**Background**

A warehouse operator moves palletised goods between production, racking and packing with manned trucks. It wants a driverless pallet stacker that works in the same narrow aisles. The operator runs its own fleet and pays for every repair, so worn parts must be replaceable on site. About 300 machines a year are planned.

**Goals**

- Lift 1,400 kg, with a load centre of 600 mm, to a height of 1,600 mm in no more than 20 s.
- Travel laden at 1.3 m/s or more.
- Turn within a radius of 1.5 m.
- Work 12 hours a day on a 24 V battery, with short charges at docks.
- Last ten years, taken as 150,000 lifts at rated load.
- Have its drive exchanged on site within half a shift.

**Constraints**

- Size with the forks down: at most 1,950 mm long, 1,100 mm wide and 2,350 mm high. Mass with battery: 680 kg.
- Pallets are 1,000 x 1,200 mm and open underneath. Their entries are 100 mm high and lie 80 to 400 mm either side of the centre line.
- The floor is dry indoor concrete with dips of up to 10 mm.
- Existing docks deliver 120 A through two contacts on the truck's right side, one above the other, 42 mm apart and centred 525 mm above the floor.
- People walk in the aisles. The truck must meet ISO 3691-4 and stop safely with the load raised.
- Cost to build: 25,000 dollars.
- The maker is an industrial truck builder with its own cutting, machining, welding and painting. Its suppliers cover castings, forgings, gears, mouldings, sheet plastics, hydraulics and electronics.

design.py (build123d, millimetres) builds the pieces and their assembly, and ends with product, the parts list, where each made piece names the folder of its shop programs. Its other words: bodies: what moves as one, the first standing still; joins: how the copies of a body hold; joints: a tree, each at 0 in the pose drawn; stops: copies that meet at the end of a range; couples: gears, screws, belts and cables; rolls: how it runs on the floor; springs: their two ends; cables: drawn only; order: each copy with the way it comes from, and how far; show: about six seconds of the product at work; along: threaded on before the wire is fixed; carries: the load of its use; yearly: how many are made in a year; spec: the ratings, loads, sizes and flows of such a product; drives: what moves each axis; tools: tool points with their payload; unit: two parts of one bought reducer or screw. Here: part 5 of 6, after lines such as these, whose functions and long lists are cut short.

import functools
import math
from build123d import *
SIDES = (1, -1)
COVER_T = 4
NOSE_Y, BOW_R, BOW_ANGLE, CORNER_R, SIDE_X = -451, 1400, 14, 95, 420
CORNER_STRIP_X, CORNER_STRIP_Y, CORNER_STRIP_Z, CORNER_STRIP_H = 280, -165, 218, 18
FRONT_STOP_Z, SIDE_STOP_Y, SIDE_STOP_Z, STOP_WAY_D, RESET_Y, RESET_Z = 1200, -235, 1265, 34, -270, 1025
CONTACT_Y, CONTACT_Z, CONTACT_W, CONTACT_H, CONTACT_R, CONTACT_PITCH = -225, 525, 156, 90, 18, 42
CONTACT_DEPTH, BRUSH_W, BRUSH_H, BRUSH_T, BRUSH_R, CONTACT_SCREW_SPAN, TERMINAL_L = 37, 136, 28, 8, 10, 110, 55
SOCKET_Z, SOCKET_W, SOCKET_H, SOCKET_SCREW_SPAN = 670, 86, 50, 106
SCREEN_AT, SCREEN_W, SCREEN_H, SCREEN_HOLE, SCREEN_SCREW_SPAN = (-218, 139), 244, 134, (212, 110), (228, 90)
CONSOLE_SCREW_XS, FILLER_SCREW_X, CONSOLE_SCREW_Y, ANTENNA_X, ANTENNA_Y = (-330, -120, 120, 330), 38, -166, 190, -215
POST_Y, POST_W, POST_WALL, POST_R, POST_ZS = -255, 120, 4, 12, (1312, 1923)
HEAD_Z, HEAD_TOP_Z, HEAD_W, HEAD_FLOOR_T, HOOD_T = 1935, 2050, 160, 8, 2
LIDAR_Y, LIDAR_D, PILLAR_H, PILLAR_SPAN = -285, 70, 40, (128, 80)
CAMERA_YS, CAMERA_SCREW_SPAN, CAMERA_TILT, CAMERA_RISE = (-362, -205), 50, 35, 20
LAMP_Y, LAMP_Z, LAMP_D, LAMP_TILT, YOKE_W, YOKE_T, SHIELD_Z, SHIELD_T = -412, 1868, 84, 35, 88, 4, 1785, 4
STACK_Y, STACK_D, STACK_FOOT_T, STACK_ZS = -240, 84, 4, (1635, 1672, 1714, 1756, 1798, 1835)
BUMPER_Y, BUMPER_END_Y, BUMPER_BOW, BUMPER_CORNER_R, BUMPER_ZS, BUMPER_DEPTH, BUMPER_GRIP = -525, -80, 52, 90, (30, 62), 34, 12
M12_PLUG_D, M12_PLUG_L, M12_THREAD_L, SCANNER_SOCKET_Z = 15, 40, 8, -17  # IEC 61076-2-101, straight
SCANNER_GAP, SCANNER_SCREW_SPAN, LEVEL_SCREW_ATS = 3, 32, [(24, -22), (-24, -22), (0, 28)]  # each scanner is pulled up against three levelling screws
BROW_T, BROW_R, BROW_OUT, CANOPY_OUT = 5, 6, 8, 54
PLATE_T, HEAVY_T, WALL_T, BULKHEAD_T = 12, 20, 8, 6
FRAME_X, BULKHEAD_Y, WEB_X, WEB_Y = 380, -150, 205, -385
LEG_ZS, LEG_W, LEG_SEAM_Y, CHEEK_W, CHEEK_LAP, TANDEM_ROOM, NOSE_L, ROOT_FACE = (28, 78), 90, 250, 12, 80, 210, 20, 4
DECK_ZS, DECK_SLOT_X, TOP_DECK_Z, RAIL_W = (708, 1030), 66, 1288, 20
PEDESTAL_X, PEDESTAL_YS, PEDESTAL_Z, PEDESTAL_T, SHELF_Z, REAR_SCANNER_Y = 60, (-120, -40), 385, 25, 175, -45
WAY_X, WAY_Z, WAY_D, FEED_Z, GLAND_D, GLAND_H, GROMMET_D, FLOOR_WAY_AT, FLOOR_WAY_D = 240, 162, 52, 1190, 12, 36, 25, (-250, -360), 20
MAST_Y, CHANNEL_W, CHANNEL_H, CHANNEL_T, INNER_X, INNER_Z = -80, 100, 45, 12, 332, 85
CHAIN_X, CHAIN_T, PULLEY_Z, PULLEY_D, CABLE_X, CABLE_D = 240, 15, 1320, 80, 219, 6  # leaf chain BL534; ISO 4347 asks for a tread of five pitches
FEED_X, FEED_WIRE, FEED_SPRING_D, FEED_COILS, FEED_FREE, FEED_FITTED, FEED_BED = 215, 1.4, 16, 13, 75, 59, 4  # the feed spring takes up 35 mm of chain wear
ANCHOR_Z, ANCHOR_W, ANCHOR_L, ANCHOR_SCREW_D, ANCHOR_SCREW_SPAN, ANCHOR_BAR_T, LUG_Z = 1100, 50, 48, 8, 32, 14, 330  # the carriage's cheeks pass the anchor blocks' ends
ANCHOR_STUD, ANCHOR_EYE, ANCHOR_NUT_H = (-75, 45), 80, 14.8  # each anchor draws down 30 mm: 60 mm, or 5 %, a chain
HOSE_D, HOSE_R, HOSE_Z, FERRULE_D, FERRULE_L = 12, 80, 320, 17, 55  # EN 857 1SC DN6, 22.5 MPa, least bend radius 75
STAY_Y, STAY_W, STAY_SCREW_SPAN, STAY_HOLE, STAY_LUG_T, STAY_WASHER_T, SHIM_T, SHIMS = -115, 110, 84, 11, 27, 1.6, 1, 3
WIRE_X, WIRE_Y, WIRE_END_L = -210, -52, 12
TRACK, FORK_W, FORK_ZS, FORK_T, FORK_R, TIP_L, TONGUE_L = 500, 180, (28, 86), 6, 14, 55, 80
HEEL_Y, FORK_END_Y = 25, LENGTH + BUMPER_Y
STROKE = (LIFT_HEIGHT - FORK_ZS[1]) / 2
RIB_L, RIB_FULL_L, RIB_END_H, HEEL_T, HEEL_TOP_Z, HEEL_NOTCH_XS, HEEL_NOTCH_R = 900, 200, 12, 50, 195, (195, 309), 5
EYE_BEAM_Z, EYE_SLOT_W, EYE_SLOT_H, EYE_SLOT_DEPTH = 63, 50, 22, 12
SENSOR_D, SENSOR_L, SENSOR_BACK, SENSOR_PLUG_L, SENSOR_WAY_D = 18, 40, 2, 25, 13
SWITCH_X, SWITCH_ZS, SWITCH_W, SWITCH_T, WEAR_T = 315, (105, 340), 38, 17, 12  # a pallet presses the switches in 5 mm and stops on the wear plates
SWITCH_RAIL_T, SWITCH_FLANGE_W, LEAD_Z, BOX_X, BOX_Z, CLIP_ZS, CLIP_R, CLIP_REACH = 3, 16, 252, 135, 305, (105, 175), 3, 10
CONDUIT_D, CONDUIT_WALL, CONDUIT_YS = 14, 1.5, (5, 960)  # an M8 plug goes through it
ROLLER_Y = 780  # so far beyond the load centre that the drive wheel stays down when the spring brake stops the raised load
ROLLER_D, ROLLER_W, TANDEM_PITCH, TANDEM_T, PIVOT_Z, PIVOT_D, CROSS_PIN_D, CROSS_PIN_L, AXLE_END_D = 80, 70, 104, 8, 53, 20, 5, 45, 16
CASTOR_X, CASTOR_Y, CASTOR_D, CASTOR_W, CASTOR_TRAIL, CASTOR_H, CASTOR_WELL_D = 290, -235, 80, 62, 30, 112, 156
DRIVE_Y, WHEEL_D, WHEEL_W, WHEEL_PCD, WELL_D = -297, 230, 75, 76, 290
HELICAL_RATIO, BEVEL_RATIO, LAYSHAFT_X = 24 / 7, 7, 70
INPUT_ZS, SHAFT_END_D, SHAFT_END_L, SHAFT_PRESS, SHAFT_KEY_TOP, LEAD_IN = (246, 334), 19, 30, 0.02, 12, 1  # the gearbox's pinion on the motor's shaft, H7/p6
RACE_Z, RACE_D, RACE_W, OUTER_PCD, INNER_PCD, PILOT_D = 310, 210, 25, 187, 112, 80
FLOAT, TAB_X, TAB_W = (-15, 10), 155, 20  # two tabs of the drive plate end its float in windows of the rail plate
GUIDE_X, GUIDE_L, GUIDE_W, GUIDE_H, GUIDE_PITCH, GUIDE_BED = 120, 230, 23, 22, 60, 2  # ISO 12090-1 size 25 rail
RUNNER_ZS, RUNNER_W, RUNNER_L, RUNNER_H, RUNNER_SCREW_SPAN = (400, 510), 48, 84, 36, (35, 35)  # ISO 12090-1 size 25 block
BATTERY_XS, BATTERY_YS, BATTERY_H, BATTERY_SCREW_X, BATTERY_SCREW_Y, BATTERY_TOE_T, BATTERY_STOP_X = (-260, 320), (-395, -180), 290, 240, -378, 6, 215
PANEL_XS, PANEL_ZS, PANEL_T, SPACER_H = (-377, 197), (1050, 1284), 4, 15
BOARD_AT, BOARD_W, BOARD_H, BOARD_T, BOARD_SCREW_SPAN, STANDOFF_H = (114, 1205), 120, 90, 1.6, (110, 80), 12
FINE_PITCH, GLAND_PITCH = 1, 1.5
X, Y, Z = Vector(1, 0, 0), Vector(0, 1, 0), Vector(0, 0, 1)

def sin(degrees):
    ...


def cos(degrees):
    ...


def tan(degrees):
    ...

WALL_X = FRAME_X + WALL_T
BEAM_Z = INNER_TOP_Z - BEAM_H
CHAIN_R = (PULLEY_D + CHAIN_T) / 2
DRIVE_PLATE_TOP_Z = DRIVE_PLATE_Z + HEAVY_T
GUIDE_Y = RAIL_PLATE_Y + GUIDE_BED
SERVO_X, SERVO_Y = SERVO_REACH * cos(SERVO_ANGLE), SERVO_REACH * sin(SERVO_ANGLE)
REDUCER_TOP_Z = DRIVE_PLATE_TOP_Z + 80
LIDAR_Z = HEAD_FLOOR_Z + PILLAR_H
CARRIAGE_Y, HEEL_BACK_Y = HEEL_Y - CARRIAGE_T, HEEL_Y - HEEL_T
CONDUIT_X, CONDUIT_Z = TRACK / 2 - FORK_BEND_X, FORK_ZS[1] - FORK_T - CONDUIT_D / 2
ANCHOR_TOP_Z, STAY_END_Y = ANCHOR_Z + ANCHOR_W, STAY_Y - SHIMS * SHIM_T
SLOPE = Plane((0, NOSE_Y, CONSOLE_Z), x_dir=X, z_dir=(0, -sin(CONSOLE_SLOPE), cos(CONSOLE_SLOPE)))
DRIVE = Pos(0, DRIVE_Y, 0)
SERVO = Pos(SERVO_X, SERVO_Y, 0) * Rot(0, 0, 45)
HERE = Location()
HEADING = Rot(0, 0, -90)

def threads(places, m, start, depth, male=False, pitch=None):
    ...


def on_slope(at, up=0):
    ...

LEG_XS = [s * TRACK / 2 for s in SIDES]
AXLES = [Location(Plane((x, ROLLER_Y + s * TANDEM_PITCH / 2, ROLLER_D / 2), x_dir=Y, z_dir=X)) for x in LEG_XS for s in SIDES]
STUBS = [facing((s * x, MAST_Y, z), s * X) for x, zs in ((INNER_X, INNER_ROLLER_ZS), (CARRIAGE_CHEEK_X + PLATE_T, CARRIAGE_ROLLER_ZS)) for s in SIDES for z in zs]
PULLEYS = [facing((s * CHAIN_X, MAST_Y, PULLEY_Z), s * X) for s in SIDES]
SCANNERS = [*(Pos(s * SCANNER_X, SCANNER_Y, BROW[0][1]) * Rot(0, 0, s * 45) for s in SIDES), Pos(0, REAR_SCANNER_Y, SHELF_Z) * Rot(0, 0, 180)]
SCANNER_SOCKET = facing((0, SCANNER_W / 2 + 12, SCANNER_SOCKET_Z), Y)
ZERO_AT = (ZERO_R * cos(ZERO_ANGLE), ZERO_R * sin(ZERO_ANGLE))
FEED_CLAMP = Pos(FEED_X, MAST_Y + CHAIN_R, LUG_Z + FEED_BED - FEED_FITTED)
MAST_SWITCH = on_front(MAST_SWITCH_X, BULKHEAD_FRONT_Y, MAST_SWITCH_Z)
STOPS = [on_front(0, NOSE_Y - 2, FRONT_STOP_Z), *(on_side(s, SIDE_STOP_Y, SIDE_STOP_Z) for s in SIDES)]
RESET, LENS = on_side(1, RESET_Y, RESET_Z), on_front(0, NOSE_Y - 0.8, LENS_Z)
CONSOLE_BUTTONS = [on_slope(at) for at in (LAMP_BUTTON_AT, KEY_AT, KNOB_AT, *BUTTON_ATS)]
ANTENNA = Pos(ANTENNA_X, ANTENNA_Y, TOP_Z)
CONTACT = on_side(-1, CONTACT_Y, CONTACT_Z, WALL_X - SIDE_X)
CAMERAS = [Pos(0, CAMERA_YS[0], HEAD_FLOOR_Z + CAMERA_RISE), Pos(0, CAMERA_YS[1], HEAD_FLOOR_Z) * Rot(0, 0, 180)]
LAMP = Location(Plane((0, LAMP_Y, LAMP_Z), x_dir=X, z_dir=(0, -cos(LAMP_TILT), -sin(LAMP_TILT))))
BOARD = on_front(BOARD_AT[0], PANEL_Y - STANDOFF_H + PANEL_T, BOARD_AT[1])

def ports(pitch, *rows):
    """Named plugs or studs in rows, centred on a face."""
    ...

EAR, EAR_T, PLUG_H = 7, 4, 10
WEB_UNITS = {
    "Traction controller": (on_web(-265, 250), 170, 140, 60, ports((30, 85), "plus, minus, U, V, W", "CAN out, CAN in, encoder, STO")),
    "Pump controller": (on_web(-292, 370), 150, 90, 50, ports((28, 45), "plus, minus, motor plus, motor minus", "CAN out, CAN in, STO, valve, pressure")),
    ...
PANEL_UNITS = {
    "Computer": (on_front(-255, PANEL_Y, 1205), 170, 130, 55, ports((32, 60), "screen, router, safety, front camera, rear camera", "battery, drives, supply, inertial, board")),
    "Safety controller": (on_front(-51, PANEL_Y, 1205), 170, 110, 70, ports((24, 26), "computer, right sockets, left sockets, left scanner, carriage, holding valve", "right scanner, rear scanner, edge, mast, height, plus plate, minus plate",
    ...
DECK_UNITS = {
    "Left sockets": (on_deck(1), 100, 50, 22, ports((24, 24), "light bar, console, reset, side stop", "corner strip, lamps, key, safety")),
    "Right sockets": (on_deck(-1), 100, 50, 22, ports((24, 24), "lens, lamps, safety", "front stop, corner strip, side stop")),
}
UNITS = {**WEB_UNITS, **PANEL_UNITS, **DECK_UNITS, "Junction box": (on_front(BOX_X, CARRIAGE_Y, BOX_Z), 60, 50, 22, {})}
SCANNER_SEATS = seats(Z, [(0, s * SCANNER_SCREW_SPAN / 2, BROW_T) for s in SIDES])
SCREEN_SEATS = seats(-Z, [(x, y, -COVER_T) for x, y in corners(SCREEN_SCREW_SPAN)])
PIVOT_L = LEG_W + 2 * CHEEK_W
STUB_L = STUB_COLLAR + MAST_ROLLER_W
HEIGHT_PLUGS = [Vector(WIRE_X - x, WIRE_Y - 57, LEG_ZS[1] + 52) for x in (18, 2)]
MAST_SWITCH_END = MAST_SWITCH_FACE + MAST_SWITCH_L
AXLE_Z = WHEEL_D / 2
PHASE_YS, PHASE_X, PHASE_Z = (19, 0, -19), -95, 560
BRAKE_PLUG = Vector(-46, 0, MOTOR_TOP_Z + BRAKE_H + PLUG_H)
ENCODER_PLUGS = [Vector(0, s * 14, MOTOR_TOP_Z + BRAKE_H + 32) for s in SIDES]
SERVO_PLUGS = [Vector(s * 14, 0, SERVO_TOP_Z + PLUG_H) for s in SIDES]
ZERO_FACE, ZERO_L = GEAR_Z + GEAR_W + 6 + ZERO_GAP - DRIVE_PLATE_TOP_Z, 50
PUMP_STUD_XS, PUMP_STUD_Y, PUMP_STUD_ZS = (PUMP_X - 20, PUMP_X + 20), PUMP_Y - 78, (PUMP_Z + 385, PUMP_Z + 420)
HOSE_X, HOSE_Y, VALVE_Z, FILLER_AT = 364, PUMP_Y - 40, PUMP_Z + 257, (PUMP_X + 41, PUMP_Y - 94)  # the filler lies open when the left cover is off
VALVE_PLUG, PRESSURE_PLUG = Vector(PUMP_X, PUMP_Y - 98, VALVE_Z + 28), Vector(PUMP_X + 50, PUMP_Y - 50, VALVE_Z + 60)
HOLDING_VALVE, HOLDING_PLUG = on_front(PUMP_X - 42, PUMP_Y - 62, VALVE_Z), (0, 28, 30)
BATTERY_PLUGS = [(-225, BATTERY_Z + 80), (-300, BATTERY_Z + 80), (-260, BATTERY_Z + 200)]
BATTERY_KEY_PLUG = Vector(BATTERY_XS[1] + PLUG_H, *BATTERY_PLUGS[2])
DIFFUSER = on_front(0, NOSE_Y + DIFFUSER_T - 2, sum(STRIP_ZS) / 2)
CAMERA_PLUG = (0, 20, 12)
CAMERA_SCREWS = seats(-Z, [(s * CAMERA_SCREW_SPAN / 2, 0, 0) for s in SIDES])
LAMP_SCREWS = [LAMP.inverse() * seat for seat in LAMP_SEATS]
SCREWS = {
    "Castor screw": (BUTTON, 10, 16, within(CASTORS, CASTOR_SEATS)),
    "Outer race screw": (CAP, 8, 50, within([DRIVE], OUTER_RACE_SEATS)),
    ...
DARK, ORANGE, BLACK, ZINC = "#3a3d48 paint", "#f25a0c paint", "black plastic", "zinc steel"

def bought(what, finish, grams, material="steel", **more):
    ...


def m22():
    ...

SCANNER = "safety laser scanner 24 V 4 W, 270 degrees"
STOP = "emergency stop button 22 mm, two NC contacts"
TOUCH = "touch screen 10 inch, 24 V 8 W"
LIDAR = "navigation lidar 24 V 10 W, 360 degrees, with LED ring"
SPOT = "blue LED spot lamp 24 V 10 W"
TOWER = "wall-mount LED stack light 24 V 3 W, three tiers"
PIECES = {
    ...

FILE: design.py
    "Safety controller": bought("safety controller 24 V 8 W, two channels, with speed, ramp and position monitor and an isolated voltage input", "yellow plastic", 850, "plastic"),
    "Router": bought("Wi-Fi and 5G router with Ethernet switch, 24 V 6 W", "#24405e paint", 350, "aluminium"),
    "Converter": bought("isolated DC converter 24 V to 24 V, 300 W, with four current-limited outputs", "aluminium", 600, "aluminium"),
    "Inertial sensor": bought("inertial sensor 5 V 0.5 W", "red paint", 60, "aluminium"),
    "Sounder": bought("voice sounder 24 V 5 W", BLACK, 150, "plastic"),
    "Panel spacer": bought("hexagon spacer M6 x 15, male and female", ZINC, 10, threads=[*threads([HERE], 6, 0, BULKHEAD_T, True), *threads([HERE], 6, -SPACER_H, 10)]),
    "Lidar pillar": bought("hexagon spacer M5 x 40, male and female", ZINC, 17, threads=[*threads([HERE], 5, 0, HEAD_FLOOR_T, True), *threads([HERE], 5, -PILLAR_H, 10)]),
    "Camera spacer": bought("hexagon spacer M5 x 20, male and female", ZINC, 9, threads=[*threads([HERE], 5, 0, 8, True), *threads([HERE], 5, -CAMERA_RISE, 10)]),
    "Charge socket": bought("charging socket 24 V 120 A, with shrouded pins, pilot contact and flap", "#b01810 plastic", 200, "plastic"),
    "Scanner base": bought(SCANNER, BLACK, 120, "aluminium", threads=[*threads(SCANNER_SEATS, 5, BROW_T + SCANNER_GAP, 11), *threads([SCANNER_SOCKET], 12, 0, M12_THREAD_L + 2, True, FINE_PITCH)]),
    "Scanner plug": bought("straight M12 plug, A-coded, moulded on its lead", BLACK, 15, "plastic", threads=threads([HERE], 12, 0, M12_THREAD_L, pitch=FINE_PITCH)),
    "Scanner housing": bought(SCANNER, "#4f86b8 paint", 150, "aluminium"),
    "Scanner hood": bought(SCANNER, BLACK, 60, "plastic"),
    "Safety edge": bought("clip-on rubber safety edge 32 x 34, 24 V, made to length", "black rubber", 1500, "rubber"),
    "Grommet": bought("rubber grommet for a 25 mm hole in 4 mm, bore 19", "black rubber", 3, "rubber"),
    "Blind grommet": bought("blind rubber grommet for a 25 mm hole in 4 mm", "black rubber", 3, "rubber"),
    "Release plug": bought("blind rubber grommet for a 20 mm hole in 4 mm", "#3a3d48 rubber", 2, "rubber"),
    "Floor grommet": bought("rubber grommet for a 20 mm hole in 12 mm", "black rubber", 4, "rubber"),
    **{name: bought(f"rubber edge trim for {wall} mm plate, cut to {length} mm", "black rubber", grams, "rubber")
       for name, wall, length, grams in (("Left trim", PLATE_T, 375, 14), ("Right trim", PLATE_T, 480, 18), ("Web trim", WALL_T, 410, 12))},
    "Hose grommet": bought("rubber grommet for a 52 mm hole in 6 mm", "black rubber", 8, "rubber"),
    "Lens gasket": bought("sealing washer 22 x 38 x 1", "black rubber", 1, "rubber"),
    "Light bar": bought("self-adhesive LED bar 24 V 5 W", "white plastic", 70, "aluminium"),
    "Corner strip": bought("flexible opal LED strip 24 V 3 W, self-adhesive", "#e4e2f0 plastic", 25, "plastic"),
    "Round lens": bought("panel indicator 22 mm with opal dome, 24 V 1 W", "#e4e2f0 plastic", 25, "plastic", threads=m22()),
    "Stop body": bought(STOP, BLACK, 45, "plastic", threads=m22()),
    "Stop mushroom": bought(STOP, "#c8161a plastic", 12, "plastic"),
    "Stop guard": bought("guard ring for a 22 mm stop button", "#8a6a40 plastic", 15, "plastic"),
    "Reset button": bought("reset button 22 mm, 24 V, with legend ring", "#d8c040 plastic", 30, "plastic", threads=m22()),
    "Start button": bought("lit push button 22 mm, 24 V", "white plastic", 25, "plastic", threads=m22()),
    "Push button": bought("push button 22 mm, 24 V", "#70727c plastic", 25, "plastic", threads=m22()),
    "Key switch": bought("key switch 22 mm, 24 V, with key", "chrome", 60, threads=m22()),
    "Mode knob": bought("selector switch 22 mm, 24 V", BLACK, 35, "plastic", threads=m22()),
    "Antenna": bought("Wi-Fi and 5G antenna, stud mount", "white plastic", 90, "plastic", threads=m22()),
    "Button nut": bought("panel nut M22 x 1", BLACK, 3, "plastic", threads=threads([HERE], 22, -5, 5, pitch=FINE_PITCH)),
    "Screen case": bought(TOUCH, BLACK, 750, "aluminium", threads=threads(SCREEN_SEATS, 4, COVER_T, 6.5)),
    "Screen glass": bought(TOUCH, "#55525e plastic", 90, "glass"),
    "Lifting eye": bought("lifting eye bolt DIN 580 M16, 700 kg", ZINC, 280, threads=threads([HERE], 16, 0, 27, True)),
    "Camera": bought("3D camera 5 V 3 W, on its wedge foot", "#22242a paint", 160, "aluminium", threads=threads(CAMERA_SCREWS, 5, 0, 12)),
    "Lidar": bought(LIDAR, BLACK, 650, "aluminium"),
    "Lidar ring": bought(LIDAR, "#ff3a30 plastic", 150, "plastic"),
    "Lamp body": bought(SPOT, "black paint", 380, "aluminium", threads=threads(LAMP_SCREWS, 6, YOKE_T, 12)),
    "Lamp lens": bought(SPOT, "#2a3cff plastic", 50, "plastic"),
    "Stack case": bought(TOWER, "#dcdcd8 plastic", 260, "plastic"),
    "Red tier": bought(TOWER, "#a01830 plastic", 50, "plastic"),
    "Amber tier": bought(TOWER, "#c87838 plastic", 50, "plastic"),
    "Green tier": bought(TOWER, "#18906a plastic", 50, "plastic"),
}


# ---------------------------------------------------------------- bodies, joins and joints

def parked(vector):
    """A point or a direction of the vehicle as it is parked."""
    return [round(v, 4) + 0 for v in (HEADING * Pos(Vector(vector))).position]


def nos(name, *numbers):
    return [f"{name}-{n}" for n in numbers]


def upto(name, last, first=1):
    return nos(name, *range(first, last + 1))


def ones(*names):
    return [f"{name}-1" for name in names]


def twos(*names):
    return [f"{name}-{n}" for name in names for n in (1, 2)]


def every(*names):
    return [copy for name in names for copy in upto(name, len(SCREWS[name][3]))]


def two_of(name, k):
    return nos(name, 2 * k - 1, 2 * k)


def stubs(first, last):
    return [copy for name in ("Roller stub", "Mast roller inner", "Pad shim", "Thrust pad") for copy in upto(name, last, first)]


BODIES = {
    "frame": ones("Foot beam"),
    "drive mount": [*ones("Drive plate", "Inner race", "Reducer housing", "Servo stator", "Zero switch", "Zero switch nut", "Traction stator", "Brake", "Motor encoder"), *twos("Slide post"), *upto("Guide runner", 4),
                    *every("Inner race screw", "Motor screw", "Brake screw", "Encoder screw", "Reducer screw", "Servo screw", "Runner screw", "Slide post screw")],
    "drive head": [*ones("Gearbox housing", "Ring gear", "Outer race"), *every("Outer race screw", "Flag screw")],
    "drive wheel": [*ones("Gearbox output", "Wheel hub", "Wheel tyre"), *every("Wheel screw")],
    "layshaft": ones("Gearbox layshaft"),
    "traction rotor": ones("Traction rotor", "Gearbox input", "Brake disc"),
    "steering pinion": ones("Steering pinion", "Reducer output", "Pinion washer", "Pinion screw"),
    "servo rotor": ones("Servo rotor", "Reducer input"),
    "inner mast": [*twos("Inner upright", "Pulley stub", "Pulley bearing inner", "Circlip"), *ones("Head plate", "Mast tie", "Ram beam", "Cylinder ram", "Ram washer", "Ram keeper screw"), *every("Beam screw"), *stubs(1, 4)],
    "carriage": [*ones("Carriage plate", "Left heel", "Right heel", "Junction box", "Wire end", "Feed spring", "Feed clamp"), *twos("Carriage cheek", "Chain lug", "Fork", "Fork conduit", "Fork tip", "Tip sensor", "Pallet switch", "Wear plate"), *upto("Fork rib", 4), *upto("Tip shim", 4), *upto("Lead clip", 4), *nos("Chain anchor", 3, 4), *upto("Anchor nut", 8, 5),
                 *every("Tip screw", "Sensor set screw", "Switch screw", "Wear plate screw", "Clip screw", "Junction screw"), *stubs(5, 8)],
    **{f"mast roller {k}": nos("Mast roller outer", k) for k in range(1, 9)},
    **{f"pulley {k}": [f"Chain pulley-{k}", f"Pulley bearing outer-{k}"] for k in (1, 2)},
    **{f"tandem {k}": [*two_of("Tandem plate", k), *two_of("Tandem bush", k), *two_of("Roller axle", k), *upto("Load bearing inner", 4 * k, 4 * k - 3)] for k in (1, 2)},
    **{f"load roller {k}": [f"Load roller-{k}", *two_of("Load bearing outer", k)] for k in range(1, 5)},
    **{f"castor {k}": nos("Castor fork", k) for k in (1, 2)},
    **{f"castor wheel {k}": nos("Castor wheel", k) for k in (1, 2)},
}


def joined(how, piece, *others):
    return [[piece, other, how] for other in others]


def each_side(how, name, *others):
    """Copies 1 and 2 of a piece, joined to single pieces, or to the copy of a pair on their own side."""
    return [[f"{name}-{k}", other if other[-1].isdigit() else f"{other}-{k}", how] for k in (1, 2) for other in others]


JOINS = [
    # MAG fillet welds in jigs. The bevels of legs, pulley stubs and carriage cheeks are welded through, and the legs' seams ground flush.
    # The bead between each cheek's outer face and its heel has a leg of 3 at most.
    # The cut edges of the foot beam's roots are ground smooth by hand along their length, which is not programmed
    # The outer uprights' feet, and forks, ribs and carriage plate at the heels, are bevelled by hand and welded through, which is not drawn
    # Both toes of each fork's seam on its heel are ground by hand over the top and the bends, which is not programmed
    # Both masts are straightened on a gauge to 0.5 in width after welding, and their roller tracks are masked for coating.
    *each_side("weld", "Leg", "Foot beam-1"), *each_side("weld", "Outer upright", "Foot beam-1"),
    *(join for k in (1, 2) for cheek in two_of("Leg cheek", k) for join in joined("weld", cheek, f"Leg-{k}", f"Leg nose-{k}")),
    *joined("weld", "Base plate-1", *ones("Foot beam", "Bumper carrier", "Bulkhead", "Pump web", "Controller web"), *twos("Bay wall", "Rear wing")),
    *joined("weld", "Bulkhead-1", *ones("Pump web", "Controller web", "Top deck", "Console rail", "Anchor bar"), *twos("Deck", "Castor deck", "Side wall", "Anchor stop", "Mount bar", "Battery stop")),
    *joined("weld", "Pump web-1", *ones("Castor deck", "Mount bar", "Deck")), *joined("weld", "Controller web-1", "Castor deck-2", "Mount bar-2", "Deck-1"),
    *joined("weld", "Left brow-1", "Bay wall-1"), *joined("weld", "Right brow-1", "Bay wall-2"),
    *each_side("weld", "Side wall", "Outer upright", "Deck-1", "Deck-2", "Top deck-1", "Anchor bar-1", "Rear wing", "Eye block", "Skirt lug"),
    *each_side("weld", "Pedestal cheek", *ones("Foot beam", "Scanner shelf", "Pedestal deck")),
    *each_side("weld", "Inner upright", "Head plate-1", "Mast tie-1"), *each_side("weld", "Pulley stub", "Ram beam-1"),
    *(join for k in (1, 2) for join in joined("weld", f"Inner upright-{k}", *two_of("Roller stub", k)) + joined("weld", f"Carriage cheek-{k}", *two_of("Roller stub", k + 2))),
    *joined("weld", "Carriage plate-1", *ones("Left heel", "Right heel"), *twos("Carriage cheek", "Chain lug")), *each_side("weld", "Chain lug", "Carriage cheek"),
    *(join for k, heel in enumerate(ones("Left heel", "Right heel"), 1) for join in joined("weld", heel, f"Fork-{k}", f"Carriage cheek-{k}", *two_of("Fork rib", k))),
    *(join for k in (1, 2) for join in joined("weld", f"Fork-{k}", *two_of("Fork rib", k), f"Fork conduit-{k}")),
    *joined("weld", "Post-1", "Post flange-1", "Post cap-1"),
    # bearings and shafts
    *(join for k in range(1, 9) for join in joined("press", f"Roller stub-{k}", f"Mast roller inner-{k}", f"Thrust pad-{k}")),
    *each_side("press", "Pulley stub", "Pulley bearing inner"), *each_side("press", "Chain pulley", "Pulley bearing outer"),
    *each_side("snap", "Circlip", "Pulley stub"),
    *(join for k in range(1, 5) for join in joined("press", f"Roller axle-{k}", *two_of("Load bearing inner", k), *two_of("Tandem plate", (k + 1) // 2)) + joined("press", f"Load roller-{k}", *two_of("Load bearing outer", k))),
    *([f"Tandem bush-{k}", f"Tandem plate-{k}", "press"] for k in range(1, 5)),
    *joined("press", "Cross pin-1", "Leg cheek-1", "Tandem pin-1"), *joined("press", "Cross pin-2", "Leg cheek-4", "Tandem pin-2"),
    *joined("press", "Traction rotor-1", "Gearbox input-1"),  # the key carries the torque; the pinion lifts out with the motor
    *each_side("solder", "Contact stud", "Contact plate"),
    *joined("press", "Electrical panel-1", *upto("Standoff", 4)),
    # trim
    *joined("clamp", "Safety edge-1", "Bumper carrier-1"),
    *each_side("snap", "Grommet", "Bay wall"), *joined("snap", "Grommet-3", "Post-1"), *joined("snap", "Bulkhead-1", *twos("Hose grommet")),
    *each_side("snap", "Blind grommet", "Bay wall"), *joined("snap", "Release plug-1", "Front panel-1"),
    *joined("snap", "Floor grommet-1", "Base plate-1"), *each_side("snap", "Deck", "Left trim", "Right trim"), *joined("snap", "Web trim-1", "Controller web-1"),
    *joined("glue", "Front panel-1", "Light diffuser-1", "Badge-1", *twos("Corner strip")), *joined("glue", "Light bar-1", "Light diffuser-1"),
    *joined("glue", "Left cover-1", *two_of("Cover hook", 1)), *joined("glue", "Right cover-1", *two_of("Cover hook", 2)),
    *(join for k in (1, 2) for join in joined("glue", f"Nose bracket-{k}", *two_of("Buffer", k))),
]


def joint(name, kind, on, at, axis, moves=None, **more):
    return {"name": name, "type": kind, "on": on, "moves": moves or name, "at": parked(at), "axis": parked(axis), **more}


JOINTS = [
    joint("suspension", "slide", "frame", (0, GUIDE_Y - GUIDE_H / 2, sum(RUNNER_ZS) / 2), Z, "drive mount", range=list(FLOAT)),  # below 0 the wheel follows a dip in the floor
    joint("steering", "hinge", "drive mount", (0, DRIVE_Y, RACE_Z + RACE_W / 2), Z, "drive head", range=[-90, 90]),
    joint("traction", "hinge", "drive head", (0, DRIVE_Y, AXLE_Z), X, "drive wheel"),
    joint("layshaft", "hinge", "drive head", (LAYSHAFT_X, DRIVE_Y, 240), Z),
    joint("traction rotor", "hinge", "drive mount", (0, DRIVE_Y, 460), Z),
    joint("steering pinion", "hinge", "drive mount", (SERVO_X, DRIVE_Y + SERVO_Y, DRIVE_PLATE_TOP_Z), Z),
    joint("servo rotor", "hinge", "drive mount", (SERVO_X, DRIVE_Y + SERVO_Y, REDUCER_TOP_Z + 40), Z),
    joint("lift", "slide", "frame", (0, MAST_Y, BEAM_Z), Z, "inner mast", range=[0, STROKE]),
    joint("forks", "slide", "inner mast", (0, MAST_Y, LUG_Z), Z, "carriage", range=[0, STROKE]),
    *(joint(f"mast roller {k}", "hinge", "inner mast" if k < 5 else "carriage", (place * Pos(0, 0, STUB_L / 2)).position, X) for k, place in enumerate(STUBS, 1)),
    *(joint(f"pulley {k}", "hinge", "inner mast", place.position, X) for k, place in enumerate(PULLEYS, 1)),
    *(joint(f"tandem {k}", "hinge", "frame", (x, ROLLER_Y, PIVOT_Z), X, range=[-6, 6]) for k, x in enumerate(LEG_XS, 1)),  # the floor, not a stop, ends their swing
    *(joint(f"load roller {k}", "hinge", f"tandem {(k + 1) // 2}", place.position, X) for k, place in enumerate(AXLES, 1)),
    *(joint(f"castor {k}", "hinge", "frame", (s * CASTOR_X, CASTOR_Y, CASTOR_H - 16), Z) for k, s in enumerate(SIDES, 1)),
    *(joint(f"castor wheel {k}", "hinge", f"castor {k}", (s * CASTOR_X, CASTOR_Y + CASTOR_TRAIL, CASTOR_D / 2), X) for k, s in enumerate(SIDES, 1)),
]


# ---------------------------------------------------------------- cables, hose and chains

def lead(d, finish, *way, body="frame", radius=None):
    """A cable along straight runs between the points, with round bends; a body's name among them says what holds those after it."""
    points = []
    for item in way:
        if isinstance(item, str):
            body = item
        else:
            points.append((body, Vector(item)))
    runs = [b[1] - a[1] for a, b in zip(points, points[1:])]
    needs = [0, *(max((radius or 4.5 * d) * tan(a.get_angle(b) / 2), d) for a, b in zip(runs, runs[1:])), 0]
    shares = [min(1, 0.99 * run.length / (a + b)) if a + b else 1 for run, a, b in zip(runs, needs, needs[1:])]
    through = [(*points[0], runs[0])]
    for k, (on, point) in enumerate(points[1:-1]):
        before, after, back = runs[k], runs[k + 1], needs[k + 1] * min(shares[k:k + 2])
        through += [(on, point - before.normalized() * back, before), (on, point + after.normalized() * back, after)]
    through.append((*points[-1], runs[-1]))
    return {"d": d, "finish": finish, "through": [[on, parked(point), parked(run.normalized())] for on, point, run in through]}


BOARD_PLUGS = ports((24, 66), "bus, lamp, stack light, left strips", "supply, right strips, sounder")
LANE_Y, LANE_Z, LOOP_Z, LOOP_H, LOOP_W = -322, 1110, 1240, 140, 45


def plug(name, lane):
    """From "unit: plug" straight out to a lane: an x beside the power panel, a y before the electrical panel, a z over a socket block."""
    unit, port = name.split(": ")
    place, _, _, depth, plugs = (BOARD, 0, 0, BOARD_T - PLUG_H, BOARD_PLUGS) if unit == "Output board" else UNITS[unit]
    tip = Plane(place * Pos(*plugs[port], depth + PLUG_H))
    return [tip.origin, Vector(*(lane if abs(way) > 0.5 else at for at, way in zip(tip.origin, tip.z_dir)))]


def into(name, lane):
    return plug(name, lane)[::-1]


def link(d, finish, start, end, lane):
    return lead(d, finish, *plug(start, lane), *into(end, lane))


def shaft(x, low, y=LANE_Y):
    """Down past the battery, through both decks."""
    return [(x, y, LANE_Z), (x, y, low)]


def riser(d, finish, start, end, x, y):
    """From the electrical panel down to the power panel."""
    return lead(d, finish, *plug(start, y), *shaft(x, DECK_ZS[0] - 25, y), *into(end, x))


def behind(place, depth, more, at=(0, 0)):
    return [(place * Pos(*at, -z)).position for z in (depth, depth + more)]


def slack(x, y):
    """A service loop: a cover stands 300 off while its plug is put in or drawn."""
    return [(x, y, LOOP_Z), (x, y, LOOP_Z - LOOP_H), (x, y - LOOP_W, LOOP_Z - LOOP_H), (x, y - LOOP_W, LOOP_Z)]


def to_drive(x, y, z, tip):
    """Through the web's slot, and in a free bow that follows the suspension, down to a plug on the drive module."""
    end = (DRIVE * Pos(tip)).position
    return [(x, y, z), (-WEB_X + 40, y, z), "drive mount", (end.X, end.Y, z), end]


def to_pump(x, z, *way):
    """Across the front of the drive bay."""
    return [(x, -350, z - 70), (-300, -398, z), (Vector(way[0]).X, -398, z), *way]


def to_mast(x, y, offset, *way):
    """Down beside the power panel, and through the right grommet."""
    u, z = -WAY_X + offset[0], WAY_Z + offset[1]
    return [(x, y, z), (u, y, z), (u, BULKHEAD_Y + 6, z), *way]


def up_post(x, top, y=LIDAR_Y):
    return [(x, y, TOP_DECK_Z - 25), (x, y, top)]


def over_pulley(x, start, end, d, finish):
    ups = [("frame", (x, MAST_Y - CHAIN_R, start), Z), *(("inner mast", (x, MAST_Y - CHAIN_R * cos(a), PULLEY_Z + CHAIN_R * sin(a)), (0, sin(a), cos(a))) for a in range(0, 181, 45)), ("carriage", (x, MAST_Y + CHAIN_R, end), -Z)]
    return {"d": d, "finish": finish, "through": [[on, parked(point), parked(way)] for on, point, way in ups]}


def carriage_feed():
    """Over the left pulley beside its chain. The feed spring pulls on its clamp, and from there it hangs in a loop to the junction box."""
    front, rear, low = MAST_Y - CHAIN_R, MAST_Y + CHAIN_R, HEEL_TOP_Z + 15
    fixed = lead(CABLE_D, GREY, *plug("Safety controller: carriage", -300), (CABLE_X, -300, FEED_Z), (CABLE_X, front, FEED_Z), (CABLE_X, front, FEED_Z + GLAND_H), radius=front - BULKHEAD_Y - 4)
    loop = lead(CABLE_D, GREY, (FEED_X, rear, LUG_Z + HEAVY_T), FEED_CLAMP.position, (FEED_X, rear, low), (BOX_X, BOX_Y, low), (BOX_X, BOX_Y, BOX_Z - 25), body="carriage")
    fixed["through"] += over_pulley(CABLE_X, 0, 0, CABLE_D, GREY)["through"][1:-1] + loop["through"]
    return fixed


RED, MINUS, PHASE, GREY = "red rubber", "black rubber", "#e06a10 rubber", "grey rubber"
GAP_Y, BOX_Y = CARRIAGE_Y - 5, CARRIAGE_Y - 15

BATTERY_OUT = [Vector(BATTERY_XS[0] - PLUG_H, y, z) for y, z in BATTERY_PLUGS]
BRUSH_ENDS = [(CONTACT * Pos(0, s * CONTACT_PITCH / 2, CONTACT_DEPTH - TERMINAL_L)).position for s in SIDES]
SCANNER_LEADS = [behind(place * SCANNER_SOCKET, M12_THREAD_L - M12_PLUG_L, -40) for place in SCANNERS]
HOLDING_END = (HOLDING_VALVE * Pos(HOLDING_PLUG)).position
CAMERA_ENDS = [(place * Pos(CAMERA_PLUG)).position for place in CAMERAS]
HOSE_LOW_Z = HOSE_Z - 2 * HOSE_R

# Supply rails
#   Battery rail, 24 V: battery, its isolator and disconnect plugs, slow 160 A fuse, main and second contactor in series, 25 mm2. The main contactor
#     closes first and charges the drives through the resistor across the second. The rail feeds the traction controller (80 A, 200 A peak),
#     the pump controller (140 A for 16 s a lift) and, through a 50 A fuse, the steering drive (20 A, 60 A peak, 6 mm2).
#     The key switch works the isolator inside the battery, so every rail is dead with the key out and the covers on.
#   Docking rail, 29 V, 120 A: plus plate, charge contactor, 160 A fuse, battery, return contactor, minus plate. Either contactor alone breaks the circuit.
#   Socket rail, 29 V, 120 A: shrouded socket, its own 160 A fuse, battery. The charger's voltage wakes a battery that is flat or switched off; its pilot bars travel.
#   Logic rail, 24 V, 12 A: 15 A fuse and isolated converter. Computer, safety controller, router and output board;
#     the STO leads carry it on to the three drives, which stay awake while the contactors are open.
#   The frame carries no current: each rail has its own minus lead to the fuse block's bar.
# Drivers and inputs
#   Traction motor: three phases from the traction controller, which reads one output of the motor encoder.
#   Steering servo: one hybrid cable from the steering drive, with one channel of its encoder.
#   Pump motor, proportional lowering valve and pressure sensor: the pump controller, which ramps the forks both ways and refuses an overload.
#   Blue lamp, stack light, light strips, sounder: the output board's switches.
#   Safety controller, in: stop buttons, safety edge, scanners, reset, console and socket pilot; speed and direction from the motor encoder;
#     steering angle from the servo's encoder and the zero switch; fork height from the draw wire and the mast switch; tip sensors and pallet switches;
#     the brake's release switch, which bars travel; the voltage on the contact plates, by two leads that are fused at the studs.
#     From these it picks the scanners' fields. It allows 1.5 m/s with the forks at travelling height, where the rear scanner sees under the pallet,
#     and 0.3 m/s with the forks raised or the rear field muted.
#   Safety controller, out: two-channel STO of each drive, and both poles of the brake, the holding valve and the four contactors, whose contacts it reads back.
#     Any stop shuts the holding valve and takes the pump's torque at once. Travel ends on a monitored ramp (SS1; 0.4 m/s2 with the forks raised),
#     then by STO and brake. After a scanner's stop the steering stays alive; a stop button or the edge also opens all four contactors.
#     Charge and return contactor close only at rest, with the charger's voltage on the plates. A welded contact or a live plate bars travel.
#   Computer: CAN to the three drives, height encoder and battery; RS-485 to the output board; USB to cameras and inertial sensor;
#     Ethernet to the safety controller, and with 24 V through the router to the lidar; video and 24 V to the screen.
# Each plug takes one cable; only the ring lugs of the resistor and of the plates' sensing leads share studs, and the wires of the console's six switches are one loom with one plug.
# What the covers carry plugs into the socket blocks on the upper deck, which a hand reaches past either side cover.
# Logic and signal leads have several cores and are drawn as one; their plugs, but for the scanners', and the ties that bundle them are left out
CABLES = [
    *(over_pulley(s * CHAIN_X, ANCHOR_TOP_Z + ANCHOR_EYE, LUG_Z + HEAVY_T + ANCHOR_EYE, CHAIN_T, "blackened steel") for s in SIDES),  # leaf chains BL534, drawn round
    lead(HOSE_D, MINUS, (HOSE_X, HOSE_Y, VALVE_Z - FERRULE_L), (HOSE_X, HOSE_Y, HOSE_LOW_Z), (WAY_X, HOSE_Y + HOSE_X - WAY_X, HOSE_LOW_Z), (WAY_X, MAST_Y, HOSE_LOW_Z), (WAY_X, MAST_Y, HOSE_Z), (FERRULE_L, MAST_Y, HOSE_Z), radius=HOSE_R),
    # battery rail
    *(lead(9, finish, BATTERY_OUT[k], (x, *BATTERY_PLUGS[k]), (x, BATTERY_PLUGS[k][0], 690), *into(end, x)) for k, finish, end, x in ((0, RED, "Fuse block: battery", -302), (1, MINUS, "Fuse block: battery minus", -300))),
    link(9, RED, "Fuse block: drives", "Main contactor: in", -315),
    link(9, RED, "Main contactor: out", "Second contactor: in", -326),
    link(9, RED, "Second contactor: out", "Fuse block: switched", -337),
    link(3, RED, "Precharge resistor: in", "Second contactor: in", -296),
    link(3, RED, "Precharge resistor: out", "Second contactor: out", -296),
    link(9, RED, "Fuse block: traction", "Traction controller: plus", -348),
    link(9, MINUS, "Fuse block: traction minus", "Traction controller: minus", -358),
    link(9, RED, "Fuse block: pump", "Pump controller: plus", -316),
    link(9, MINUS, "Fuse block: pump minus", "Pump controller: minus", -327),
    link(5, RED, "Fuse block: steering", "Steering drive: plus", -304),
    link(5, MINUS, "Fuse block: steering minus", "Steering drive: minus", -290),
    # motors
    *(lead(8, PHASE, *plug(f"Traction controller: {phase}", -338), *to_drive(-338, DRIVE_Y + y, 655, (PHASE_X, y, PHASE_Z))) for phase, y in zip("UVW", PHASE_YS)),
    lead(5, GREY, *plug("Traction controller: encoder", -308), *to_drive(-308, -232, 682, ENCODER_PLUGS[0])),
    lead(8, PHASE, *plug("Steering drive: motor", -305), *to_drive(-305, -338, 668, (SERVO * Pos(SERVO_PLUGS[0])).position)),
    *(lead(9, finish, *plug(f"Pump controller: motor {pole}", -369), *to_pump(-369, z, (x, PUMP_STUD_Y, z))) for finish, pole, x, z in zip((RED, MINUS), ("plus", "minus"), PUMP_STUD_XS, PUMP_STUD_ZS)),
    lead(5, GREY, *plug("Pump controller: valve", -322), *to_pump(-322, 615, VALVE_PLUG + 30 * Z, VALVE_PLUG)),
    lead(4, GREY, *plug("Pump controller: pressure", -330), *to_pump(-330, 650, PRESSURE_PLUG + 40 * Z, PRESSURE_PLUG)),
    # docking and socket rails
    lead(9, RED, BRUSH_ENDS[0], (-335, CONTACT_Y, BRUSH_ENDS[0].Z), *into("Charge contactor: in", -335)),
    link(9, RED, "Charge contactor: out", "Fuse block: plates", -320),
    lead(9, MINUS, BRUSH_ENDS[1], (-308, CONTACT_Y, BRUSH_ENDS[1].Z), *into("Return contactor: in", -308)),
    link(9, MINUS, "Return contactor: out", "Fuse block: plates minus", -332),
    *(lead(9, finish, (-WALL_X, CONTACT_Y + y, SOCKET_Z), (x, CONTACT_Y + y, SOCKET_Z), *into(end, x)) for finish, y, end, x in ((RED, -18, "Fuse block: socket", -356), (MINUS, 18, "Fuse block: socket minus", -346))),
    # logic rail
    riser(4, RED, "Converter: plus", "Fuse block: logic", -284, -328),
    riser(4, MINUS, "Converter: minus", "Fuse block: logic minus", -284, -320),
    *(link(5, RED, f"Converter: {port}", f"{unit}: supply", y) for port, unit, y in (("router", "Router", -256), ("computer", "Computer", -266), ("safety", "Safety controller", -276), ("board", "Output board", -246))),
    # buses
    riser(5, GREY, "Computer: drives", "Steering drive: CAN in", -296, -328),
    link(5, GREY, "Steering drive: CAN out", "Pump controller: CAN in", -297),
    link(5, GREY, "Pump controller: CAN out", "Traction controller: CAN in", -305),
    lead(4, GREY, *plug("Traction controller: CAN out", -310), *to_mast(-310, -200, (12, -10), HEIGHT_PLUGS[1] - 14 * Y, HEIGHT_PLUGS[1])),
    lead(5, GREY, *plug("Computer: battery", -262), *shaft(-295, BATTERY_PLUGS[2][1], BATTERY_PLUGS[2][0]), BATTERY_OUT[2]),
    link(5, GREY, "Computer: router", "Router: computer", -275),
    link(5, GREY, "Computer: safety", "Safety controller: computer", -274),
    link(5, GREY, "Computer: inertial", "Inertial sensor: USB", -286),
    link(5, GREY, "Computer: board", "Output board: bus", -310),
    link(4, GREY, "Output board: sounder", "Sounder: supply", -250),
    # carriage
    lead(1, "steel", (WIRE_X, WIRE_Y, LEG_ZS[1] + 74), "carriage", (WIRE_X, WIRE_Y, LUG_Z - WIRE_END_L)),  # the encoder's draw wire
    carriage_feed(),
    *(lead(4, GREY, (BOX_X + s * 20, GAP_Y, BOX_Z - 25), (BOX_X + s * 20, GAP_Y, LEAD_Z - 7), (s * CONDUIT_X, GAP_Y, LEAD_Z - 7), (s * CONDUIT_X, HEEL_BACK_Y - CLIP_R, HEEL_TOP_Z + 20), (s * CONDUIT_X, HEEL_BACK_Y - CLIP_R, CONDUIT_Z - 2),
           (s * CONDUIT_X, CONDUIT_YS[1] + 20, CONDUIT_Z - 2), (s * TRACK / 2, CONDUIT_YS[1] + 100, EYE_BEAM_Z), (s * TRACK / 2, FORK_END_Y - SENSOR_BACK - SENSOR_L - SENSOR_PLUG_L, EYE_BEAM_Z), body="carriage", radius=12) for s in SIDES),
    *(lead(3, GREY, (BOX_X + s * 18, GAP_Y, BOX_Z + 25), (BOX_X + s * 18, GAP_Y, BOX_Z + 45), (BOX_X + s * 50, GAP_Y, BOX_Z + 45), (BOX_X + s * 50, GAP_Y, LEAD_Z), (s * SWITCH_X, GAP_Y, LEAD_Z), (s * SWITCH_X, HEEL_Y, LEAD_Z), body="carriage") for s in SIDES),
    # safety outputs
    riser(4, GREY, "Safety controller: main contactor", "Main contactor: coil", -302, -328),
    riser(4, GREY, "Safety controller: second contactor", "Second contactor: coil", -302, -320),
    riser(4, GREY, "Safety controller: charge contactor", "Charge contactor: coil", -308, -312),
    riser(4, GREY, "Safety controller: return contactor", "Return contactor: coil", -308, -328),
    lead(5, GREY, *plug("Safety controller: holding valve", -312), *shaft(350, 690, -326), (350, HOLDING_END.Y, 600), (HOLDING_END.X, HOLDING_END.Y, 600), HOLDING_END),
    riser(5, GREY, "Safety controller: traction", "Traction controller: STO", -314, -328),
    riser(5, GREY, "Safety controller: steering", "Steering drive: STO", -314, -320),
    riser(5, GREY, "Safety controller: pump", "Pump controller: STO", -308, -320),
    lead(4, GREY, *plug("Safety controller: brake", -290), (-322, -290, LANE_Z), (-322, -245, 1060), *to_drive(-322, -245, 672, BRAKE_PLUG)),
    # safety inputs
    *(lead(d, GREY, *plug(f"Safety controller: {port}", y), (x, y, LANE_Z), *to_drive(x, y, 682, tip)) for d, port, x, y, tip in (
        (5, "speed", -322, -311, ENCODER_PLUGS[1]), (5, "angle", -322, -320, (SERVO * Pos(SERVO_PLUGS[1])).position), (4, "zero", -322, -328, (*ZERO_AT, DRIVE_PLATE_TOP_Z + ZERO_FACE + ZERO_L + PLUG_H)))),
    lead(4, GREY, *plug("Safety controller: height", -312), *shaft(-358, 380, -312), *to_mast(-358, -190, (2, -12), HEIGHT_PLUGS[0] - 14 * Y, HEIGHT_PLUGS[0])),
    lead(4, GREY, *plug("Safety controller: mast", -304), *shaft(-330, 420, -304), *behind(MAST_SWITCH, -MAST_SWITCH_END - PLUG_H, -25)[::-1]),
    lead(3, GREY, *plug("Safety controller: pilot", -296), (-352, -296, LANE_Z), (-352, CONTACT_Y, 1060), (-352, CONTACT_Y, SOCKET_Z), (-WALL_X, CONTACT_Y, SOCKET_Z)),
    *(lead(3, GREY, *plug(f"Safety controller: {pole} plate", -296), (x, -296, LANE_Z), (x, -262, 1060), (x, -262, end.Z), end) for pole, x, end in zip(("plus", "minus"), (-346, -342), BRUSH_ENDS)),
    lead(4, GREY, *plug("Safety controller: edge", LANE_Y), *shaft(-332, 400), (-332, -360, 200), (-290, -360, 150), (*FLOOR_WAY_AT, 130), (*FLOOR_WAY_AT, 36), (-250, BUMPER_Y + BUMPER_DEPTH + 13, 36)),
    lead(6, GREY, *plug("Safety controller: left scanner", -300), *shaft(357, 240, -300), (340, -325, 225), *SCANNER_LEADS[0][::-1]),
    lead(6, GREY, *plug("Safety controller: right scanner", LANE_Y), *shaft(-341, 215), *SCANNER_LEADS[1][::-1]),
    lead(6, GREY, *plug("Safety controller: rear scanner", LANE_Y), *shaft(-350, 420), (-350, -215, WAY_Z + 4), (-WAY_X - 8, -215, WAY_Z + 4), (-WAY_X - 8, -141, WAY_Z + 4), (0, -141, SHELF_Z + SCANNER_SOCKET_Z), SCANNER_LEADS[2][0]),
    # socket blocks, and what the covers carry
    *(lead(7, GREY, *plug(f"Safety controller: {side.lower()} sockets", -292), *into(f"{side} sockets: safety", 1170)) for side in ("Left", "Right")),
    *(lead(4, GREY, *plug(f"Output board: {side.lower()} strips", -336), *into(f"{side} sockets: lamps", 1140)) for side in ("Left", "Right")),
    lead(3, GREY, *plug("Left sockets: key", LANE_Z), *shaft(348, BATTERY_KEY_PLUG.Z, BATTERY_KEY_PLUG.Y), BATTERY_KEY_PLUG),
    *(lead(5, GREY, *behind(place, 45, 25), (s * 354, -280, SIDE_STOP_Z), *slack(s * 354, -280)[1:], *into(f"{side} sockets: side stop", LOOP_Z)) for s, place, side in zip(SIDES, STOPS[1:], ("Left", "Right"))),
    lead(3, GREY, *behind(RESET, 28, 56), (340, RESET_Y, LOOP_Z + 20), *into("Left sockets: reset", LOOP_Z + 20)),
    lead(5, GREY, *behind(STOPS[0], 45, 60), *slack(-110, -345), *into("Right sockets: front stop", LOOP_Z)),
    lead(3, GREY, *behind(LENS, 26, 20), (0, -405, 1100), *slack(-140, -345), *into("Right sockets: lens", LOOP_Z)),
    lead(3, GREY, *behind(DIFFUSER, 10, 20, (0, 150)), (30, -415, 1000), (30, -405, 1100), *slack(110, -345), *into("Left sockets: light bar", LOOP_Z)),
    *(lead(3, GREY, *behind(place, 28, 25), *slack(160, -340), *into("Left sockets: console", LOOP_Z)) for place in CONSOLE_BUTTONS),
    *(lead(3, GREY, *plug(f"{side} sockets: corner strip", LANE_Z), *shaft(s * 361, 300, -285), (s * 361, CORNER_STRIP_Y - 50, 260), (s * 361, CORNER_STRIP_Y - 50, CORNER_STRIP_Z), (s * SIDE_X, CORNER_STRIP_Y - 50, CORNER_STRIP_Z))
      for s, side in zip(SIDES, ("Left", "Right"))),  # each parts at a plug in the side wall's window
    lead(7, GREY, *behind(on_slope(SCREEN_AT), 30, 35, (-40, -30)), *slack(-290, -335), *into("Computer: screen", -290)),
    lead(4, MINUS, *behind(ANTENNA, 20, 25), (ANTENNA_X, -270, 1330), *slack(ANTENNA_X, -270)[1:], *into("Router: antenna", -315)),
    # post
    lead(6, GREY, *plug("Router: lidar", LIDAR_Y), *up_post(0, LIDAR_Z - PLUG_H)),
    lead(5, GREY, *plug("Computer: front camera", LIDAR_Y), *up_post(-17, CAMERA_ENDS[0].Z), CAMERA_ENDS[0] + 20 * Y, CAMERA_ENDS[0]),
    lead(5, GREY, *plug("Computer: rear camera", -275), *up_post(-25, 1500, -275), (0, -252, 1800), (0, -252, CAMERA_ENDS[1].Z), CAMERA_ENDS[1]),
    lead(4, GREY, *plug("Output board: lamp", -292), *up_post(14, 1750, -292), (0, -296, 1830), (0, -296, LAMP_Z + 32), *behind(LAMP, 35, 21)[::-1]),
    lead(6, GREY, *plug("Output board: stack light", -278), *up_post(26, 1450, -278), (26, STACK_Y, 1560), (26, STACK_Y, STACK_ZS[0] + 18), (POST_W / 2, STACK_Y, STACK_ZS[0] + 18)),
]


# ---------------------------------------------------------------- order of assembly

def put(names, way=None, travel=100, **more):
    step = {"put": [names] if isinstance(names, str) else list(names), **more}
    return step if way is None else {**step, "from": parked(way), "travel": travel}


def steer(names, *moves):
    return put(names, path=[parked(move) for move in moves])


def drive_in(name, *moves):
    """Screws, each along its own axis, or by the moves given."""
    _, _, length, places = SCREWS[name]
    if moves:
        return [steer(every(name), *moves)]
    ways = {}
    for n, place in enumerate(places, 1):
        ways.setdefault(tuple(round(v, 4) + 0 for v in Plane(place).z_dir), []).append(f"{name}-{n}")
    return [put(names, way, length + 2) for way, names in ways.items()]


def sides(name, way=X, travel=100):
    """The left copy from that way, and the right one from its mirror image."""
    return [put(f"{name}-{k}", (s * way.X, way.Y, way.Z), travel) for k, s in enumerate(SIDES, 1)]


def group(name, *steps):
    return {"group": name, "steps": list(steps)}


def mast_rollers(first):
    steps = []
    for k, s in zip((first, first + 1), SIDES):
        steps += [put(two_of("Mast roller inner", k) + two_of("Mast roller outer", k), s * X, 30), put(two_of("Pad shim", k), s * X, 10), put(two_of("Thrust pad", k), s * X, 15)]
    return steps


def switch(place, names, nut):
    way = Plane(place).z_dir
    return [put(names, way, 50), put(f"Button nut-{nut}", -way, 45)]


def tandem(k):
    rollers = []
    for n in (2 * k - 1, 2 * k):
        rollers.append(group(f"roller {n}", put(f"Load roller-{n}"), put(f"Roller axle-{n}", X, 90),
                             *(put([f"Load bearing inner-{m}", f"Load bearing outer-{m}"], s * X, 30) for m, s in zip((2 * n - 1, 2 * n), SIDES))))
    plates = [group(f"plate {n}", put(f"Tandem plate-{n}"), put(f"Tandem bush-{n}", s * X, 15)) for n, s in zip((2 * k - 1, 2 * k), SIDES)]
    return [*rollers, *plates, group(f"tandem {k}", put(f"@plate {2 * k}"), *(put(f"@roller {n}", X, 20) for n in (2 * k - 1, 2 * k)), put(f"@plate {2 * k - 1}", X, 20)),
            put(f"@tandem {k}", Z, 90), put(f"Tandem pin-{k}", SIDES[k - 1] * X, PIVOT_L + 5)]


SLOPE_UP = SLOPE.z_dir
ORDER = [
    # chassis weldment
    put("Foot beam-1"), put(twos("Leg"), Y, 20), put(nos("Leg cheek", 1, 3), X, 20), put(nos("Leg cheek", 2, 4), -X, 20), put(twos("Leg nose"), Y, 40),
    put(twos("Pedestal cheek"), Z, 20), put("Scanner shelf-1", Y, 100), put("Pedestal deck-1", Z, 20), put(twos("Outer upright"), Z, 20),
    put("Base plate-1", -Y, 60), put("Bumper carrier-1", -Z, 20), put("Bulkhead-1", -Y, 400), put(ones("Pump web", "Controller web"), -Y, 300),
    put(twos("Castor deck"), -Y, 250), put(twos("Mount bar"), -Y, 250), put(twos("Bay wall"), Z, 120), put(ones("Left brow", "Right brow"), Z, 80),
    put(twos("Deck"), -Y, 300), put("Top deck-1", -Y, 200), put(ones("Console rail", "Anchor bar"), -Y, 40), put(twos("Anchor stop"), Y, 140), put(twos("Battery stop"), -Y, 40),
    *sides("Side wall", X, 60), put(twos("Rear wing"), Y, 80), put(twos("Eye block"), Z, 30), *sides("Skirt lug", X, 40),
    *sides("Grommet", X - Y, 60), *sides("Blind grommet", X - Y, 60), put(twos("Hose grommet"), -Y, 300), put(["Floor grommet-1", *twos("Left trim", "Right trim")], Z, 20), put("Web trim-1", -X, 20),
    # inner mast and carriage weldments
    group("mast frame", put("Mast tie-1"), put(twos("Inner upright"), Y, 20), *(put(two_of("Roller stub", k), s * X, 20) for k, s in enumerate(SIDES, 1)), put("Head plate-1", Z, 20), *mast_rollers(1)),
    group("beam", put("Ram beam-1"), *sides("Pulley stub", X, 30)),
    *(group(f"pulley {k}", put(f"Chain pulley-{k}"), put([f"Pulley bearing inner-{k}", f"Pulley bearing outer-{k}"], s * X, 45)) for k, s in enumerate(SIDES, 1)),
    group("crosshead", put("@beam"), *(put(f"@pulley {k}", s * X, 55) for k, s in enumerate(SIDES, 1)), *sides("Circlip", X, 10)),
    group("carriage", put("Carriage plate-1"), put(ones("Left heel", "Right heel"), -Z, 20), put(upto("Fork rib", 4), Y, 40), put(twos("Fork conduit"), Y, 40), put(twos("Fork"), Z, 80), put(twos("Carriage cheek"), -Y, 20), *(put(two_of("Roller stub", k), s * X, 20) for k, s in enumerate(SIDES, 3)), put(twos("Chain lug"), -Y, 130),
          put(twos("Fork tip"), Y, 90), put(upto("Tip shim", 4), -Z, 40), *drive_in("Tip screw"), put(twos("Tip sensor"), Y, 75), *drive_in("Sensor set screw"), put(twos("Pallet switch"), Y, 20), *drive_in("Switch screw", 40 * Y), put(twos("Wear plate"), Y, 20), *drive_in("Wear plate screw"),
          put(upto("Lead clip", 4), -Y, 20), *drive_in("Clip screw"), put("Junction box-1", -Y, 30), *drive_in("Junction screw"), *mast_rollers(3), put(nos("Anchor nut", 5, 7), Z, 20), put(nos("Chain anchor", 3, 4), Z, 100), put(nos("Anchor nut", 6, 8), -Z, 60), put("Wire end-1", -Z, 15),
          put("Feed spring-1", -Z, 20), put("Feed clamp-1", -Z, 20)),
    group("mast", put("@mast frame"), put("@crosshead", Y, 120), *drive_in("Beam screw"), put("@carriage", -Z, 560)),
    # wheels
    *tandem(1), *tandem(2), put(twos("Cross pin"), Z, 60),
    *(put([f"Castor plate-{k}", f"Castor fork-{k}", f"Castor wheel-{k}"], -Z, 100) for k in (1, 2)), *drive_in("Castor screw"),
    # lift
    put("Height encoder-1", Y, 90), *drive_in("Height encoder screw"),
    *drive_in("Levelling screw"), *(put([f"Scanner {name}-{k}" for name in ("base", "housing", "hood")], way, 90) for k, way in enumerate((X - Y, -X - Y, Y), 1)),
    put(upto("Scanner screw", 4), Z, 1300), steer(two_of("Scanner screw", 3), 70 * Z, 150 * Y),
    *(steer(f"Scanner plug-{k}", 32 * (Y - s * X), 90 * Z, -300 * Y) for k, s in enumerate(SIDES, 1)), steer("Scanner plug-3", -22 * Y, 100 * Z),
    put(ones("Cylinder barrel", "Cylinder ram"), Z, 40), put("Burst valve-1", -Z, 20), put("Ram washer-1", Z, 30), put("@mast", Z, 1400), *drive_in("Ram keeper screw"),
    put("Feed gland-1", Y, 130), put("Mast switch-1", -Y, 30), put("Mast switch nut-1", -Y, 60),
    steer("Cylinder stay-1", 120 * X, 160 * Y), *(steer(f"Stay shim-{k}", 120 * X, 160 * Y) for k in range(1, SHIMS + 1)),
    *(group(f"stay screw {k}", put(f"Stay screw-{k}"), put(f"Stay washer-{k}", -Y, 90)) for k in (1, 2)), put("@stay screw 1", Y, 90), put("@stay screw 2", Y, 90),
    *(group(f"anchor {k}", put(f"Anchor block-{k}"), put(f"Anchor nut-{2 * k - 1}", Z, 20), put(f"Chain anchor-{k}", Z, 100), put(f"Anchor nut-{2 * k}", -Z, 30)) for k in (1, 2)),
    put("@anchor 1", Y, 160), put("@anchor 2", Y, 160), *drive_in("Anchor screw"),
    steer("Guard strap-1", 135 * Z, 35 * X, 170 * Y), *drive_in("Strap top screw"),
    put(every("Strap foot screw"), Y, 60, aside={copy: parked(400 * Z) for copy in [*BODIES["carriage"], *upto("Mast roller outer", 8, 5)]}),  # under the raised carriage
    # drive module, built whole on the bench; the jack screws load the springs last
    group("steering drive", put(ones("Reducer housing", "Reducer output", "Reducer input")), put("Steering pinion-1", -Z, 40), put("Pinion washer-1", -Z, 10), *drive_in("Pinion screw")),
    group("slide", put("Rail plate-1"), *(put([f"Guide rail-{k}", *two_of("Guide runner", k)], -Y, 20) for k in (1, 2)), *drive_in("Rail screw"), put(twos("Slide post"), -Y, 20), *drive_in("Runner screw"),
          put("Drive plate-1", -Y, 100), *drive_in("Slide post screw")),
    *(group(f"jack {k}", put(f"Spring arm-{k}"), put(f"Jack screw-{k}", Z, 90), put(f"Jack nut-{k}", -Z, 50)) for k in (1, 2)),
    # the pinion stands on the anvil and the ram bears on the shaft's bare tail, so that no bearing takes the force
    group("traction motor", put("Gearbox input-1"), put(ones("Traction stator", "Traction rotor"), Z, SHAFT_END_L + 10)),
    group("drive unit", put(ones("Gearbox housing", "Gearbox layshaft", "Gearbox output")), put(ones("Wheel hub", "Wheel tyre"), -X, 160), *drive_in("Wheel screw"), put("Ring gear-1", Z, 60), *drive_in("Flag screw"),
          put(ones("Outer race", "Inner race"), Z, 40), *drive_in("Outer race screw"), put("@slide", Z, 60), *drive_in("Inner race screw"), put("Zero switch-1", Z, 45), put("Zero switch nut-1", Z, 40),
          put("@traction motor", Z, 270), *drive_in("Motor screw"), put(ones("Brake", "Brake disc"), Z, 60), *drive_in("Brake screw"), put("Motor encoder-1", Z, 20), *drive_in("Encoder screw"),
          put("@steering drive", Z, 90), *drive_in("Reducer screw"), put(ones("Servo stator", "Servo rotor"), Z, 40), *drive_in("Servo screw"),
          put(twos("Drive spring"), Z, 200), put(twos("Spring seat"), Z, 20), put("@jack 1", Z, 100), put("@jack 2", Z, 100), *drive_in("Arm screw")),
    group("pump", put("Power unit-1"), put("Holding valve-1", -Y, 20)), put("@pump", -Y, 320), *drive_in("Pump screw"), steer("@drive unit", 136 * Z, -340 * Y), *drive_in("Module screw"), put("Battery-1", -Y, 320), *drive_in("Battery screw"),
    # electrics
    group("power panel", put("Power panel-1"), put(ones(*WEB_UNITS), -X, 30), *drive_in("Controller screw")), put("@power panel", -Y, 320), *drive_in("Power panel screw"),
    group("panel", put("Electrical panel-1"), put(upto("Standoff", 4), Y, 20), put(ones(*PANEL_UNITS), -Y, 20), *drive_in("Unit screw"), put("Output board-1", -Y, 20), *drive_in("Board screw")),
    put(upto("Panel spacer", 4), -Y, 20), put("@panel", -Y, 320), *drive_in("Panel screw"), put(ones(*DECK_UNITS), Z, 20), *drive_in("Socket block screw"),
